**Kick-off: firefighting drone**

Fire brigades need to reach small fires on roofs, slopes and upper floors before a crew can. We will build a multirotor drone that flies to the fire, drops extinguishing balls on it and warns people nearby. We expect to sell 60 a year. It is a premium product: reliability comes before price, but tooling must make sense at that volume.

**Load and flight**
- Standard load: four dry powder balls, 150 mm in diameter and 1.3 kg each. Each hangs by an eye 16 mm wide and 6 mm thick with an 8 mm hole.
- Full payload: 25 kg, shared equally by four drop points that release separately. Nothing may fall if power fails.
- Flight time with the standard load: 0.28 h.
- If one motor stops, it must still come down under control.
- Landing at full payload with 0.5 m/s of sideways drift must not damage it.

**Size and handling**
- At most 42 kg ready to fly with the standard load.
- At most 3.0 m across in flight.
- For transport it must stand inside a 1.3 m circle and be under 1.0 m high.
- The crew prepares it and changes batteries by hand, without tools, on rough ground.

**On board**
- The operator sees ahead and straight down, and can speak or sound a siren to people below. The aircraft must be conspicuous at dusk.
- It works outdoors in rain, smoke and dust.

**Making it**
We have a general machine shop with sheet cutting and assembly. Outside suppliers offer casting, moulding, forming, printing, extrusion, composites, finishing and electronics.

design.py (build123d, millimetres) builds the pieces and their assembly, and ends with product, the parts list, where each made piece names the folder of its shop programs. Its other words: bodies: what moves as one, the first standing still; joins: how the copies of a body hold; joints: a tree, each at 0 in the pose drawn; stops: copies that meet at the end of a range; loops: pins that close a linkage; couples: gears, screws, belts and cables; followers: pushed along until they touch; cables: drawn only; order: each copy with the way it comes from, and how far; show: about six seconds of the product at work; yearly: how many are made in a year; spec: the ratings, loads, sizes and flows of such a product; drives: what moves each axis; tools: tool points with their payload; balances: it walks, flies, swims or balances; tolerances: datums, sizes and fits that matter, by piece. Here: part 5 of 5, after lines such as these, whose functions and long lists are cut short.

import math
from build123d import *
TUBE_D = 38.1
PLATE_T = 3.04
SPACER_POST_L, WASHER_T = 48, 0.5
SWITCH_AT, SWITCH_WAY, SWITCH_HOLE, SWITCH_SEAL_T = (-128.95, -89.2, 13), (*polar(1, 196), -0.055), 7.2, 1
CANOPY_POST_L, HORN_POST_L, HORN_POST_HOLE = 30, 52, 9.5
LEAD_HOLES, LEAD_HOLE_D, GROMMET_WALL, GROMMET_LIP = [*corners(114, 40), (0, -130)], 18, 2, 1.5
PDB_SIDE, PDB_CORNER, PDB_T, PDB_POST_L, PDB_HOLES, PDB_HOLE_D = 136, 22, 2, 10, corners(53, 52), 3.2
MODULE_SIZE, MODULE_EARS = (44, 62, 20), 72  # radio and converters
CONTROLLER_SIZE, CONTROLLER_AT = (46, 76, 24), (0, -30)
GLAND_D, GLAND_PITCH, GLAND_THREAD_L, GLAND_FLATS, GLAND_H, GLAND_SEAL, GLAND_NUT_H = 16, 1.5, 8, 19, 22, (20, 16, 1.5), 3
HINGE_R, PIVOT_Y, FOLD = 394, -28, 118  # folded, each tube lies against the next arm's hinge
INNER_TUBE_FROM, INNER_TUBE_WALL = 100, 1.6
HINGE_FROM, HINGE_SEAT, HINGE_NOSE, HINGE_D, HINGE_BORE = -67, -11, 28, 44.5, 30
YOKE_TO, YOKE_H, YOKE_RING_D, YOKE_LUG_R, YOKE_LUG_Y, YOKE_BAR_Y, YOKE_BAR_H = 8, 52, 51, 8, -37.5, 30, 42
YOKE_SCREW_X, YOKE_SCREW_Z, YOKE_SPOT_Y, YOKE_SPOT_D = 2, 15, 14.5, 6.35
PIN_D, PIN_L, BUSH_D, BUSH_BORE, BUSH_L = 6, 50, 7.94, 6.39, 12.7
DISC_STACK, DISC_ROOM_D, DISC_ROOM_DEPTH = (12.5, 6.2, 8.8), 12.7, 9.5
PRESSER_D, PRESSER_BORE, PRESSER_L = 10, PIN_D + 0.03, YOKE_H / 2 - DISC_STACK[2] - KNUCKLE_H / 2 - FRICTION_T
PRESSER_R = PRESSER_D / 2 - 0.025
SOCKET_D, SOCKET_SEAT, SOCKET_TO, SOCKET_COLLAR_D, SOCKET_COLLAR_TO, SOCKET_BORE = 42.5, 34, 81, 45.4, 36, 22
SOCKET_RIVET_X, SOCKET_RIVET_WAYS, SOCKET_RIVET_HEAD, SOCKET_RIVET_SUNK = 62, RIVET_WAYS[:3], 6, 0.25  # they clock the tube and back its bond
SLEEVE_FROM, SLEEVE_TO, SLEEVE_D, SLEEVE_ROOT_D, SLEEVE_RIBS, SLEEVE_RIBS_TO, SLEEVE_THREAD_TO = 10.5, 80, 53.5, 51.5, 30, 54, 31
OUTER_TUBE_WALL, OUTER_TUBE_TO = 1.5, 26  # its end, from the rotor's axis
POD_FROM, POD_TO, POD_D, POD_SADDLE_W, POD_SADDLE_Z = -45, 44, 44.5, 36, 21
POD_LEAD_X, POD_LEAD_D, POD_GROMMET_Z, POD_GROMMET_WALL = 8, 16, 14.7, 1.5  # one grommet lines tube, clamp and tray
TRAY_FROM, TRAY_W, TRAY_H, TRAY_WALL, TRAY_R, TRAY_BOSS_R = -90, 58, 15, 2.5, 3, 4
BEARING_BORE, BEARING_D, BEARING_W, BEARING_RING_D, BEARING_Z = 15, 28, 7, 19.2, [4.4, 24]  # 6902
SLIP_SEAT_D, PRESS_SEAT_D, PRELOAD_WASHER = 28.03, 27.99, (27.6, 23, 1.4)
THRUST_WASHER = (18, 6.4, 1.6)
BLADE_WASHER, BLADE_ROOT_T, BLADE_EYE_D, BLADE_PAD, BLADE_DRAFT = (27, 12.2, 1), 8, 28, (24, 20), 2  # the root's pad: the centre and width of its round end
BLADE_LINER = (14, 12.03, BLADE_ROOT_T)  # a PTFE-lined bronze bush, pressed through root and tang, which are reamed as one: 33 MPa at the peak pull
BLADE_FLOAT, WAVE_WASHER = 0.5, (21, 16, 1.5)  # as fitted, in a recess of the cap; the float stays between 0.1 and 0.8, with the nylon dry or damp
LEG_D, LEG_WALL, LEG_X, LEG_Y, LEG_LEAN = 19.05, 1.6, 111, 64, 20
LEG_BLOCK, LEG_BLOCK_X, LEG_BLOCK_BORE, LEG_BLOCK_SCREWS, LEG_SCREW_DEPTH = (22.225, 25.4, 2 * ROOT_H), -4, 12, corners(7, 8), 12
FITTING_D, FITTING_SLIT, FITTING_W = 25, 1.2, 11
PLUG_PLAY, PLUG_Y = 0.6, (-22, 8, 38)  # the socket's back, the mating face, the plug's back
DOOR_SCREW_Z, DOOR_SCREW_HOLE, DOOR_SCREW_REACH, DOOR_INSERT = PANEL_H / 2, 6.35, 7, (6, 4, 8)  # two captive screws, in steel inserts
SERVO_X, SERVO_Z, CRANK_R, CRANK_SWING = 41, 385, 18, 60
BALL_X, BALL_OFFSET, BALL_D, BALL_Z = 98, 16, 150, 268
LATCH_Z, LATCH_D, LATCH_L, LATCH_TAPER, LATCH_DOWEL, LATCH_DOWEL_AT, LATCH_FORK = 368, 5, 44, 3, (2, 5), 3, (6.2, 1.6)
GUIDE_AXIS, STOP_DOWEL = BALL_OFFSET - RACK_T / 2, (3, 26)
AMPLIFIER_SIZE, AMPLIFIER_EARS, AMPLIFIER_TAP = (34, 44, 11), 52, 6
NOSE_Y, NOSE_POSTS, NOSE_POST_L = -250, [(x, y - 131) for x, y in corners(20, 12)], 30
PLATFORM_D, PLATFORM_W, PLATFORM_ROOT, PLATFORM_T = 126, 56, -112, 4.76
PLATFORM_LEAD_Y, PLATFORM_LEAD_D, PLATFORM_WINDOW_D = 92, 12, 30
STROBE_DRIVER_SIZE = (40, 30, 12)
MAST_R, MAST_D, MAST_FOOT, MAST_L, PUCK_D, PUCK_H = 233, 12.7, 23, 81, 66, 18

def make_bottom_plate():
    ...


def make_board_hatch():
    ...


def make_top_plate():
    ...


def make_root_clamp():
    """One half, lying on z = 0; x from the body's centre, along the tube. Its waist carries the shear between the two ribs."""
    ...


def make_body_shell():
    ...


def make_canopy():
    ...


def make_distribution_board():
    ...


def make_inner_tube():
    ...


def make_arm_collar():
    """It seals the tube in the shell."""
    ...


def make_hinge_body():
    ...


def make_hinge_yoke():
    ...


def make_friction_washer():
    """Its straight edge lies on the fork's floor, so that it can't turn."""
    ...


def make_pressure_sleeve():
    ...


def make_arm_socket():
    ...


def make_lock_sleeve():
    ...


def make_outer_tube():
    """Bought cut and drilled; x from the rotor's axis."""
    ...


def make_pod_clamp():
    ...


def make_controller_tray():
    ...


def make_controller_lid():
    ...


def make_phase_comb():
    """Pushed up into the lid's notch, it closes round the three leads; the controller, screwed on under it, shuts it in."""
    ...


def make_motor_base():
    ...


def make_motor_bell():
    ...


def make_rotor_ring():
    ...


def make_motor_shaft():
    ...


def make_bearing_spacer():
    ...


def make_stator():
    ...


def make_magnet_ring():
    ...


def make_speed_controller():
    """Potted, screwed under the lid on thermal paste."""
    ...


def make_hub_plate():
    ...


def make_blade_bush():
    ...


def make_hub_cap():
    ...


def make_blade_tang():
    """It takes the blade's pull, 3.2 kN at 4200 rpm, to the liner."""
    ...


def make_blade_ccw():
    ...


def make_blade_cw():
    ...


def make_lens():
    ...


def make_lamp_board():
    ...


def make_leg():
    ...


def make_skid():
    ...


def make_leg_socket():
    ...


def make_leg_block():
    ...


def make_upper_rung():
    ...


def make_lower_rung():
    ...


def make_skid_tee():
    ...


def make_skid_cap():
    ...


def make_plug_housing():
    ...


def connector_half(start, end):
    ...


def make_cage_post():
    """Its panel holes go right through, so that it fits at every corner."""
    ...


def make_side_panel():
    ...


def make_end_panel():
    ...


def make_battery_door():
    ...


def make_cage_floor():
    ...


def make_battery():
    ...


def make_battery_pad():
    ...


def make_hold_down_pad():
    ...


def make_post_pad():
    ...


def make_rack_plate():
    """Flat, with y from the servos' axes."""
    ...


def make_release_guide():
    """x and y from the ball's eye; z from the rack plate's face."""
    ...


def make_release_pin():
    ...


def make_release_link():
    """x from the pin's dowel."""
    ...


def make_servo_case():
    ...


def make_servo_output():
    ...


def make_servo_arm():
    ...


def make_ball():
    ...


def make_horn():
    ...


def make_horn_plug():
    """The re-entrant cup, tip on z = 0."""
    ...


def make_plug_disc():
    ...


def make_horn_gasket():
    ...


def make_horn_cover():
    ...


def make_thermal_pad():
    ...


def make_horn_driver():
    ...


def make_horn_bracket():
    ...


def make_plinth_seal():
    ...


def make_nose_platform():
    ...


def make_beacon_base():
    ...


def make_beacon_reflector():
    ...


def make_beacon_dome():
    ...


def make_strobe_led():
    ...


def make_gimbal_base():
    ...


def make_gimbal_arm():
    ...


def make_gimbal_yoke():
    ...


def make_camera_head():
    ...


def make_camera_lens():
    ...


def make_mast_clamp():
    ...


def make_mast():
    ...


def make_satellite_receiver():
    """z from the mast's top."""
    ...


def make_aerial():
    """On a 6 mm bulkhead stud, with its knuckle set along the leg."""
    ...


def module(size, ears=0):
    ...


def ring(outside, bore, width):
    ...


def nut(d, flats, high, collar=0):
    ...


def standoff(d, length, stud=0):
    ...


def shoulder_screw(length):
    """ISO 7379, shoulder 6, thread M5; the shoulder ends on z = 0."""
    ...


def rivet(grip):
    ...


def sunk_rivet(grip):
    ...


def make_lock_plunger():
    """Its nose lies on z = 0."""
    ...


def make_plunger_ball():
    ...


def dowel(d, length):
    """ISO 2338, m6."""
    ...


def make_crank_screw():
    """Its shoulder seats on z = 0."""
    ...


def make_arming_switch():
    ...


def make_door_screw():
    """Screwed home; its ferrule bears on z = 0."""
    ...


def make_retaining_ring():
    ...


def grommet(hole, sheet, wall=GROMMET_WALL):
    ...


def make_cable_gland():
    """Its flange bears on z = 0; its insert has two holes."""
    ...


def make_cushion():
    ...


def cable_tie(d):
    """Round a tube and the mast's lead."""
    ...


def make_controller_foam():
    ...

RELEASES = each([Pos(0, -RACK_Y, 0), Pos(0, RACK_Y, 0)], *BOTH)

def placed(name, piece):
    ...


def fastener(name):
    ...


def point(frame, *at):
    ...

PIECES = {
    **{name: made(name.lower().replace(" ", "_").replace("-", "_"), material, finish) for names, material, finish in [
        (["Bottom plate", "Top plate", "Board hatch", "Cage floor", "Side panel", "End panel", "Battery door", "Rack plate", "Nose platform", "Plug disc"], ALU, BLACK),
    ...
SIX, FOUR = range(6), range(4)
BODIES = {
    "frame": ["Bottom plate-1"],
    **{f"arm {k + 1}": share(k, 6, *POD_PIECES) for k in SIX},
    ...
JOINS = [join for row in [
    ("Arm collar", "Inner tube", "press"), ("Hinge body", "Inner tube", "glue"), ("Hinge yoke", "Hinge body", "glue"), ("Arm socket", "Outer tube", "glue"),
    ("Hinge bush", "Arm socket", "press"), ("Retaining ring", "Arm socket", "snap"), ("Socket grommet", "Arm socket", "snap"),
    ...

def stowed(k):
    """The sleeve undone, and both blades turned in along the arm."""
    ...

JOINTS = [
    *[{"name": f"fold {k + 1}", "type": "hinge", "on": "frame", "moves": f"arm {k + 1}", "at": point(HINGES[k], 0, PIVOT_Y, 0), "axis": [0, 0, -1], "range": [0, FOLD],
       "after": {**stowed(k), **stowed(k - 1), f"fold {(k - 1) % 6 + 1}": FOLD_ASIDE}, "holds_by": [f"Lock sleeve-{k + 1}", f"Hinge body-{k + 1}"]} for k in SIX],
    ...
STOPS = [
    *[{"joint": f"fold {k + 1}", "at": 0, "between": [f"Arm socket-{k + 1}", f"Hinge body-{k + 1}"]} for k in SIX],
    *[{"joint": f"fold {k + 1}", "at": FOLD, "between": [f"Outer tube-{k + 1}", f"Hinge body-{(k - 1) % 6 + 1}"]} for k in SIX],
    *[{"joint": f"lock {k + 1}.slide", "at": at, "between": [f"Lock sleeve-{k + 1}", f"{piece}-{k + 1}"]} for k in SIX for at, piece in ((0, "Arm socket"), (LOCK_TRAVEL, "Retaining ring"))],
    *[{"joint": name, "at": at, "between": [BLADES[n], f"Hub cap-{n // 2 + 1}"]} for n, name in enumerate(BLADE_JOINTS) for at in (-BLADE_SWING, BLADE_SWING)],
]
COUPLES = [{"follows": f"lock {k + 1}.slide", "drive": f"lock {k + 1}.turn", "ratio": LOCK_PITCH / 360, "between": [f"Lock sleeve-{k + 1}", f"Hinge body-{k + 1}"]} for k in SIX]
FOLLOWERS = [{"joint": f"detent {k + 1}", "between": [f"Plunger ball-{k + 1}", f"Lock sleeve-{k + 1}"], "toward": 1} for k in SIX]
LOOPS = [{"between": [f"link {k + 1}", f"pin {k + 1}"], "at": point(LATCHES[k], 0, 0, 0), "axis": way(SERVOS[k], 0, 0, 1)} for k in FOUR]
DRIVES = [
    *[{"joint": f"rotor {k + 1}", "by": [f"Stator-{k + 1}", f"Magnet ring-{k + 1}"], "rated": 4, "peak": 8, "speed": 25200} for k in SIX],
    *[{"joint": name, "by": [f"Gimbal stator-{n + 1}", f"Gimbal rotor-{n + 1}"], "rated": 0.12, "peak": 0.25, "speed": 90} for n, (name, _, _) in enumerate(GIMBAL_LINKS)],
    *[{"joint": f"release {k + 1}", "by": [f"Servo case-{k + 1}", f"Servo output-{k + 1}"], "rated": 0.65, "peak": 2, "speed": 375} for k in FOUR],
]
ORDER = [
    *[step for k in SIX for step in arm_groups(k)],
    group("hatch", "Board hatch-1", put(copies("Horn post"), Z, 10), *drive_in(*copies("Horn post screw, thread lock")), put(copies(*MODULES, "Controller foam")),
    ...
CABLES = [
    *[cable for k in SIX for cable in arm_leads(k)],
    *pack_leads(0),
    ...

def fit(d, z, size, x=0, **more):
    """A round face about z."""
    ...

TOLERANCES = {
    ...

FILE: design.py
    # pin to yoke face, shoulder to nose and butt face to bush add up to 0.15 each way, which the bush's float of 0.2 takes
    "Hinge yoke": {"general": "ISO 2768-mK", "datums": [[YOKE_TO, 0, 24], [YOKE_SCREW_X, 0, HINGE_D / 2 + 0.03]],
                   "features": [{"at": [d / 2, PIVOT_Y, z], "size": "H8", "position": 0.1} for d, z in ((PRESSER_D, 12), (PIN_D, -16))]},
    "Hinge body": {"general": "ISO 2768-mK", "datums": [[YOKE_TO, 0, 22.6], [0, 0, HINGE_D / 2]], "features": [{"at": [HINGE_NOSE, 0, 20], "place": 0.05}]},
    "Arm socket": {"general": "ISO 2768-mK", "datums": [[HINGE_NOSE, 0, 20], [50, 0, -SOCKET_D / 2]],
                   "features": [{"at": [BUSH_D / 2, PIVOT_Y, 0], "size": "H7", "position": 0.1}, {"at": [SOCKET_COLLAR_TO, 0, 22], "place": 0.05}]},
    "Lock sleeve": {"general": "ISO 2768-mK", "datums": [[SOCKET_COLLAR_TO, 0, 22]], "features": [{"at": [SLEEVE_FROM, 0, 25], "place": 0.05}]},
    # it stands between the plates, beside the arms' clamps
    "Leg block": {"general": "ISO 2768-mK", "datums": [[9, 0, 0]], "features": [{"at": [9, 0, LEG_BLOCK[2]], "place": 0.05}]},
    "Pressure sleeve": {"general": "ISO 2768-fH", "datums": [[4, 0, 0]], "features": [fit(2 * PRESSER_R, 4, "h8"), {"at": [4, 0, PRESSER_L], "place": 0.03}]},
}

SHOW = [
    {"light": True, "seconds": 0.3},
    {"move": {**{f"rotor {k + 1}": 1080 for k in SIX}, "camera yaw": 45, "camera roll": 15, "camera pitch": -40}, "seconds": 1.5, "steady": True},
    {"move": {**{f"rotor {k + 1}": 1800 for k in SIX}, "camera yaw": 0, "camera roll": 0, "camera pitch": -85, **{f"release {k + 1}": CRANK_SWING for k in FOUR}}, "seconds": 1, "steady": True},
    {"move": {**{f"rotor {k + 1}": 2520 for k in SIX}, **{f"drop {k + 1}": BALL_Z - BALL_D / 2 for k in FOUR}}, "seconds": 1, "steady": True},
    {"move": {name: value for k in SIX for name, value in stowed(k).items()}, "seconds": 1.2},
    {"move": {f"fold {k + 1}": FOLD for k in SIX}, "seconds": 1.5},
]

if __name__ == "__main__":
    assembly = Compound(children=[
        *placed("Bottom plate", make_bottom_plate()),  # Bottom plate
        *placed("Top plate", make_top_plate()),  # Top plate
        *placed("Grommet", grommet(LEAD_HOLE_D, PLATE_T)),  # Grommet
        *placed("Body shell", make_body_shell()),  # Body shell
        *placed("Canopy", make_canopy()),  # Canopy
        *placed("Root clamp", make_root_clamp()),  # Root clamp
        *placed("Root bolt", fastener("Root bolt")),  # Root bolt
        *placed("Root nut", fastener("Root nut")),  # Root nut
        *placed("Root peg, thread lock", fastener("Root peg, thread lock")),  # Root peg, thread lock
        *placed("Spacer washer", ring(7, 3.2, WASHER_T)),  # Spacer washer
        *placed("Plate spacer", standoff(3, SPACER_POST_L)),  # Plate spacer
        *placed("Spacer screw, nylon patch", fastener("Spacer screw, nylon patch")),  # Spacer screw, nylon patch
        *placed("Shell screw, nylon patch", fastener("Shell screw, nylon patch")),  # Shell screw, nylon patch
        *placed("Canopy post, nylon patch", standoff(3, CANOPY_POST_L, 6)),  # Canopy post, nylon patch
        *placed("Canopy screw, nylon patch", fastener("Canopy screw, nylon patch")),  # Canopy screw, nylon patch
        *placed("Horn post", standoff(4, HORN_POST_L)),  # Horn post
        *placed("Horn post screw, thread lock", fastener("Horn post screw, thread lock")),  # Horn post screw, thread lock
        *placed("Cable gland", make_cable_gland()),  # Cable gland
        *placed("Gland seal", ring(*GLAND_SEAL)),  # Gland seal
        *placed("Gland nut", nut(GLAND_D, GLAND_FLATS, GLAND_NUT_H)),  # Gland nut
        *placed("Board hatch", make_board_hatch()),  # Board hatch
        *placed("Hatch screw, thread lock", fastener("Hatch screw, thread lock")),  # Hatch screw, thread lock
        *placed("Board post", standoff(3, PDB_POST_L)),  # Board post
        *placed("Board post screw, thread lock", fastener("Board post screw, thread lock")),  # Board post screw, thread lock
        *placed("Distribution board", make_distribution_board()),  # Distribution board
        *placed("Board screw, thread lock", fastener("Board screw, thread lock")),  # Board screw, thread lock
        *placed("Data link", module(MODULE_SIZE, MODULE_EARS)),  # Data link
        *placed("Payload converter", module(MODULE_SIZE, MODULE_EARS)),  # Payload converter
        *placed("Avionics converter", module(MODULE_SIZE, MODULE_EARS)),  # Avionics converter
        *placed("Module screw, thread lock", fastener("Module screw, thread lock")),  # Module screw, thread lock
        *placed("Controller foam", make_controller_foam()),  # Controller foam
        *placed("Flight controller", module(CONTROLLER_SIZE)),  # Flight controller
        *placed("Switch seal", ring(10.8, 7, SWITCH_SEAL_T)),  # Switch seal
        *placed("Arming switch", make_arming_switch()),  # Arming switch
        *placed("Switch nut", nut(7, 10, 2)),  # Switch nut
        *placed("Aerial", make_aerial()),  # Aerial
        *placed("Aerial nut", nut(6, 10, 3)),  # Aerial nut
        *placed("Inner tube", make_inner_tube()),  # Inner tube
        *placed("Arm collar", make_arm_collar()),  # Arm collar
        *placed("Hinge body", make_hinge_body()),  # Hinge body
        *placed("Hinge rivet", rivet((HINGE_D - TUBE_D) / 2 + INNER_TUBE_WALL)),  # Hinge rivet
        *placed("Hinge yoke", make_hinge_yoke()),  # Hinge yoke
        *placed("Yoke screw, thread lock", fastener("Yoke screw, thread lock")),  # Yoke screw, thread lock
        *placed("Hinge pin", shoulder_screw(PIN_L)),  # Hinge pin
        *placed("Hinge nut", fastener("Hinge nut")),  # Hinge nut
        *placed("Friction washer", make_friction_washer()),  # Friction washer
        *placed("Pressure sleeve", make_pressure_sleeve()),  # Pressure sleeve
        *placed("Disc springs", ring(*DISC_STACK)),  # Disc springs
        *placed("Lock plunger, thread lock", make_lock_plunger()),  # Lock plunger, thread lock
        *placed("Plunger ball", make_plunger_ball()),  # Plunger ball
        *placed("Hinge bush", ring(BUSH_D, BUSH_BORE, BUSH_L)),  # Hinge bush
        *placed("Arm socket", make_arm_socket()),  # Arm socket
        *placed("Socket grommet", grommet(SOCKET_BORE, SOCKET_SEAT - HINGE_NOSE)),  # Socket grommet
        *placed("Socket rivet", sunk_rivet((SOCKET_D - TUBE_D) / 2 + OUTER_TUBE_WALL - SOCKET_RIVET_SUNK)),  # Socket rivet
        *placed("Lock sleeve", make_lock_sleeve()),  # Lock sleeve
        *placed("Retaining ring", make_retaining_ring()),  # Retaining ring
        *placed("Outer tube", make_outer_tube()),  # Outer tube
        *placed("Pod clamp", make_pod_clamp()),  # Pod clamp
        *placed("Pinch screw, thread lock", fastener("Pinch screw, thread lock")),  # Pinch screw, thread lock
        *placed("Locating screw, thread lock", fastener("Locating screw, thread lock")),  # Locating screw, thread lock
        *placed("Lens", make_lens()),  # Lens
        *placed("Lamp board", make_lamp_board()),  # Lamp board
        *placed("Lens screw, nylon patch", fastener("Lens screw, nylon patch")),  # Lens screw, nylon patch
        *placed("Controller tray", make_controller_tray()),  # Controller tray
        *placed("Pod grommet", grommet(POD_LEAD_D, POD_SADDLE_Z + TRAY_WALL - POD_GROMMET_Z, POD_GROMMET_WALL)),  # Pod grommet
        *placed("Tray screw, thread lock", fastener("Tray screw, thread lock")),  # Tray screw, thread lock
        *placed("Controller lid", make_controller_lid()),  # Controller lid
        *placed("Lid screw, thread lock", fastener("Lid screw, thread lock")),  # Lid screw, thread lock
        *placed("Speed controller", make_speed_controller()),  # Speed controller
        *placed("Controller screw, thread lock", fastener("Controller screw, thread lock")),  # Controller screw, thread lock
        *placed("Phase comb", make_phase_comb()),  # Phase comb
        *placed("Motor base", make_motor_base()),  # Motor base
        *placed("Motor screw, thread lock", fastener("Motor screw, thread lock")),  # Motor screw, thread lock
        *placed("Stator", make_stator()),  # Stator
        *placed("Bearing outer ring", ring(BEARING_D, BEARING_RING_D + 0.1, BEARING_W)),  # Bearing outer ring
        *placed("Bearing inner ring", ring(BEARING_RING_D, BEARING_BORE, BEARING_W)),  # Bearing inner ring
        *placed("Bearing spacer", make_bearing_spacer()),  # Bearing spacer
        *placed("Preload washer", ring(*PRELOAD_WASHER)),  # Preload washer
        *placed("Motor bell", make_motor_bell()),  # Motor bell
        *placed("Rotor ring", make_rotor_ring()),  # Rotor ring
        *placed("Magnet ring", make_magnet_ring()),  # Magnet ring
        *placed("Motor shaft", make_motor_shaft()),  # Motor shaft
        *placed("Thrust washer", ring(*THRUST_WASHER)),  # Thrust washer
        *placed("Thrust screw, thread lock", fastener("Thrust screw, thread lock")),  # Thrust screw, thread lock
        *placed("Hub plate", make_hub_plate()),  # Hub plate
        *placed("Hub screw, thread lock", fastener("Hub screw, thread lock")),  # Hub screw, thread lock
        *placed("Blade bush", make_blade_bush()),  # Blade bush
        *placed("Blade washer", ring(*BLADE_WASHER)),  # Blade washer
        *placed("Propeller blade CCW", make_blade_ccw()),  # Propeller blade CCW
        *placed("Propeller blade CW", make_blade_cw()),  # Propeller blade CW
        *placed("Blade tang", make_blade_tang()),  # Blade tang
        *placed("Blade liner", ring(*BLADE_LINER)),  # Blade liner
        *placed("Hub cap", make_hub_cap()),  # Hub cap
        *placed("Wave washer", ring(*WAVE_WASHER)),  # Wave washer
        *placed("Blade bolt, thread lock", fastener("Blade bolt, thread lock")),  # Blade bolt, thread lock
        *placed("Leg socket", make_leg_socket()),  # Leg socket
        *placed("Leg block", make_leg_block()),  # Leg block
        *placed("Socket screw, thread lock", fastener("Socket screw, thread lock")),  # Socket screw, thread lock
        *placed("Leg", make_leg()),  # Leg
        *placed("Leg bolt", fastener("Leg bolt")),  # Leg bolt
        *placed("Leg nut", fastener("Leg nut")),  # Leg nut
        *placed("Upper rung", make_upper_rung()),  # Upper rung
        *placed("Rung rivet", rivet((FITTING_D - LEG_D) / 2 + LEG_WALL)),  # Rung rivet
        *placed("Lower rung", make_lower_rung()),  # Lower rung
        *placed("Rung screw", fastener("Rung screw")),  # Rung screw
        *placed("Rung nut", fastener("Rung nut")),  # Rung nut
        *placed("Skid tee", make_skid_tee()),  # Skid tee
        *placed("Tee screw", fastener("Tee screw")),  # Tee screw
        *placed("Tee nut", fastener("Tee nut")),  # Tee nut
        *placed("Tee bolt", fastener("Tee bolt")),  # Tee bolt
        *placed("Tee bolt nut", fastener("Tee bolt nut")),  # Tee bolt nut
        *placed("Skid", make_skid()),  # Skid
        *placed("Skid cap", make_skid_cap()),  # Skid cap
        *placed("Plug housing", make_plug_housing()),  # Plug housing
        *placed("Housing screw", fastener("Housing screw")),  # Housing screw
        *placed("Housing nut", fastener("Housing nut")),  # Housing nut
        *placed("Housing washer", ring(7, 3.2, WASHER_T)),  # Housing washer
        *placed("Battery socket", connector_half(*PLUG_Y[:2])),  # Battery socket
        *placed("Battery plug", connector_half(*PLUG_Y[1:])),  # Battery plug
        *placed("Cage post", make_cage_post()),  # Cage post
        *placed("Post screw, thread lock", fastener("Post screw, thread lock")),  # Post screw, thread lock
        *placed("Cage floor", make_cage_floor()),  # Cage floor
        *placed("Floor screw, thread lock", fastener("Floor screw, thread lock")),  # Floor screw, thread lock
        *placed("Side panel", make_side_panel()),  # Side panel
        *placed("End panel", make_end_panel()),  # End panel
        *placed("Panel screw, thread lock", fastener("Panel screw, thread lock")),  # Panel screw, thread lock
        *placed("Battery door", make_battery_door()),  # Battery door
        *placed("Door insert, thread lock", ring(*DOOR_INSERT)),  # Door insert, thread lock
        *placed("Door screw", make_door_screw()),  # Door screw
        *placed("Battery pad", make_battery_pad()),  # Battery pad
        *placed("Cushion", make_cushion()),  # Cushion
        *placed("Post pad", make_post_pad()),  # Post pad
        *placed("Hold-down pad", make_hold_down_pad()),  # Hold-down pad
        *placed("Battery", make_battery()),  # Battery
        *placed("Rack plate", make_rack_plate()),  # Rack plate
        *placed("Rack bolt", fastener("Rack bolt")),  # Rack bolt
        *placed("Rack nut", fastener("Rack nut")),  # Rack nut

        *placed("Servo case", make_servo_case()),  # Servo case
        *placed("Servo output", make_servo_output()),  # Servo output
        *placed("Servo screw, thread lock", fastener("Servo screw, thread lock")),  # Servo screw, thread lock
        *placed("Servo arm", make_servo_arm()),  # Servo arm
        *placed("Arm screw, thread lock", fastener("Arm screw, thread lock")),  # Arm screw, thread lock
        *placed("Release guide", make_release_guide()),  # Release guide
        *placed("Guide screw, thread lock", fastener("Guide screw, thread lock")),  # Guide screw, thread lock
        *placed("Release pin", make_release_pin()),  # Release pin
        *placed("Release link", make_release_link()),  # Release link
        *placed("Release dowel", dowel(*LATCH_DOWEL)),  # Release dowel
        *placed("Stop dowel", dowel(*STOP_DOWEL)),  # Stop dowel
        *placed("Crank screw, thread lock", make_crank_screw()),  # Crank screw, thread lock
        *placed("Extinguishing ball", make_ball()),  # Extinguishing ball
        *placed("Plinth seal", make_plinth_seal()),  # Plinth seal
        *placed("Horn bracket", make_horn_bracket()),  # Horn bracket
        *placed("Bracket screw, nylon patch", fastener("Bracket screw, nylon patch")),  # Bracket screw, nylon patch
        *placed("Horn", make_horn()),  # Horn
        *placed("Keel screw, nylon patch", fastener("Keel screw, nylon patch")),  # Keel screw, nylon patch
        *placed("Horn plug", make_horn_plug()),  # Horn plug
        *placed("Plug disc", make_plug_disc()),  # Plug disc
        *placed("Plug washer", ring(12, 3.2, 1)),  # Plug washer
        *placed("Plug screw", fastener("Plug screw")),  # Plug screw
        *placed("Horn driver", make_horn_driver()),  # Horn driver
        *placed("Driver screw", fastener("Driver screw")),  # Driver screw
        *placed("Horn gasket", make_horn_gasket()),  # Horn gasket
        *placed("Horn cover", make_horn_cover()),  # Horn cover
        *placed("Amplifier", module(AMPLIFIER_SIZE, AMPLIFIER_EARS)),  # Amplifier
        *placed("Amplifier screw, thread lock", fastener("Amplifier screw, thread lock")),  # Amplifier screw, thread lock
        *placed("Thermal pad", make_thermal_pad()),  # Thermal pad
        *placed("Cover screw", fastener("Cover screw")),  # Cover screw
        *placed("Nose post", standoff(4, NOSE_POST_L)),  # Nose post
        *placed("Nose screw, thread lock", fastener("Nose screw, thread lock")),  # Nose screw, thread lock
        *placed("Nose platform", make_nose_platform()),  # Nose platform
        *placed("Nose grommet", grommet(PLATFORM_LEAD_D, PLATFORM_T)),  # Nose grommet
        *placed("Beacon base", make_beacon_base()),  # Beacon base
        *placed("Beacon screw", fastener("Beacon screw")),  # Beacon screw
        *placed("Beacon reflector", make_beacon_reflector()),  # Beacon reflector
        *placed("Strobe driver", module(STROBE_DRIVER_SIZE)),  # Strobe driver
        *placed("Strobe LED", make_strobe_led()),  # Strobe LED
        *placed("Beacon dome", make_beacon_dome()),  # Beacon dome
        *placed("Dome screw", fastener("Dome screw")),  # Dome screw
        *placed("Gimbal base", make_gimbal_base()),  # Gimbal base
        *placed("Gimbal arm", make_gimbal_arm()),  # Gimbal arm
        *placed("Gimbal yoke", make_gimbal_yoke()),  # Gimbal yoke
        *placed("Camera head", make_camera_head()),  # Camera head
        *placed("Gimbal stator", ring(24, 8, 6)),  # Gimbal stator
        *placed("Gimbal rotor", ring(31, 24.6, 6)),  # Gimbal rotor
        *placed("Camera lens", make_camera_lens()),  # Camera lens
        *placed("Gimbal screw, thread lock", fastener("Gimbal screw, thread lock")),  # Gimbal screw, thread lock
        *placed("Mast clamp", make_mast_clamp()),  # Mast clamp
        *placed("Mast screw", fastener("Mast screw")),  # Mast screw
        *placed("Mast nut", fastener("Mast nut")),  # Mast nut
        *placed("Mast", make_mast()),  # Mast
        *placed("Satellite receiver", make_satellite_receiver()),  # Satellite receiver
        *placed("Cable tie", cable_tie(TUBE_D)),  # Cable tie
        *placed("Mast tie", cable_tie(MAST_D)),  # Mast tie
    ])

product = {
    "name": "Hexarotor firefighting drone",
    "yearly": 60,
    "pieces": PIECES,
    "bodies": BODIES,
    "joins": JOINS,
    "joints": JOINTS,
    "stops": STOPS,
    "couples": COUPLES,
    "followers": FOLLOWERS,
    "loops": LOOPS,
    "drives": DRIVES,
    "tools": [{"on": f"Release guide-{k + 1}", "at": point(RELEASES[k], BALL_X, BALL_OFFSET, LATCH_Z), "payload_kg": 25 / 4} for k in FOUR],
    "balances": True,
    "cables": CABLES,
    "order": ORDER,
    "show": SHOW,
    "tolerances": TOLERANCES,
    "spec": {"grams": 37050, "volts": 51.8, "watts": 4310, "run_hours": 0.28, "use": "outdoor", "rpm": 2800},
}
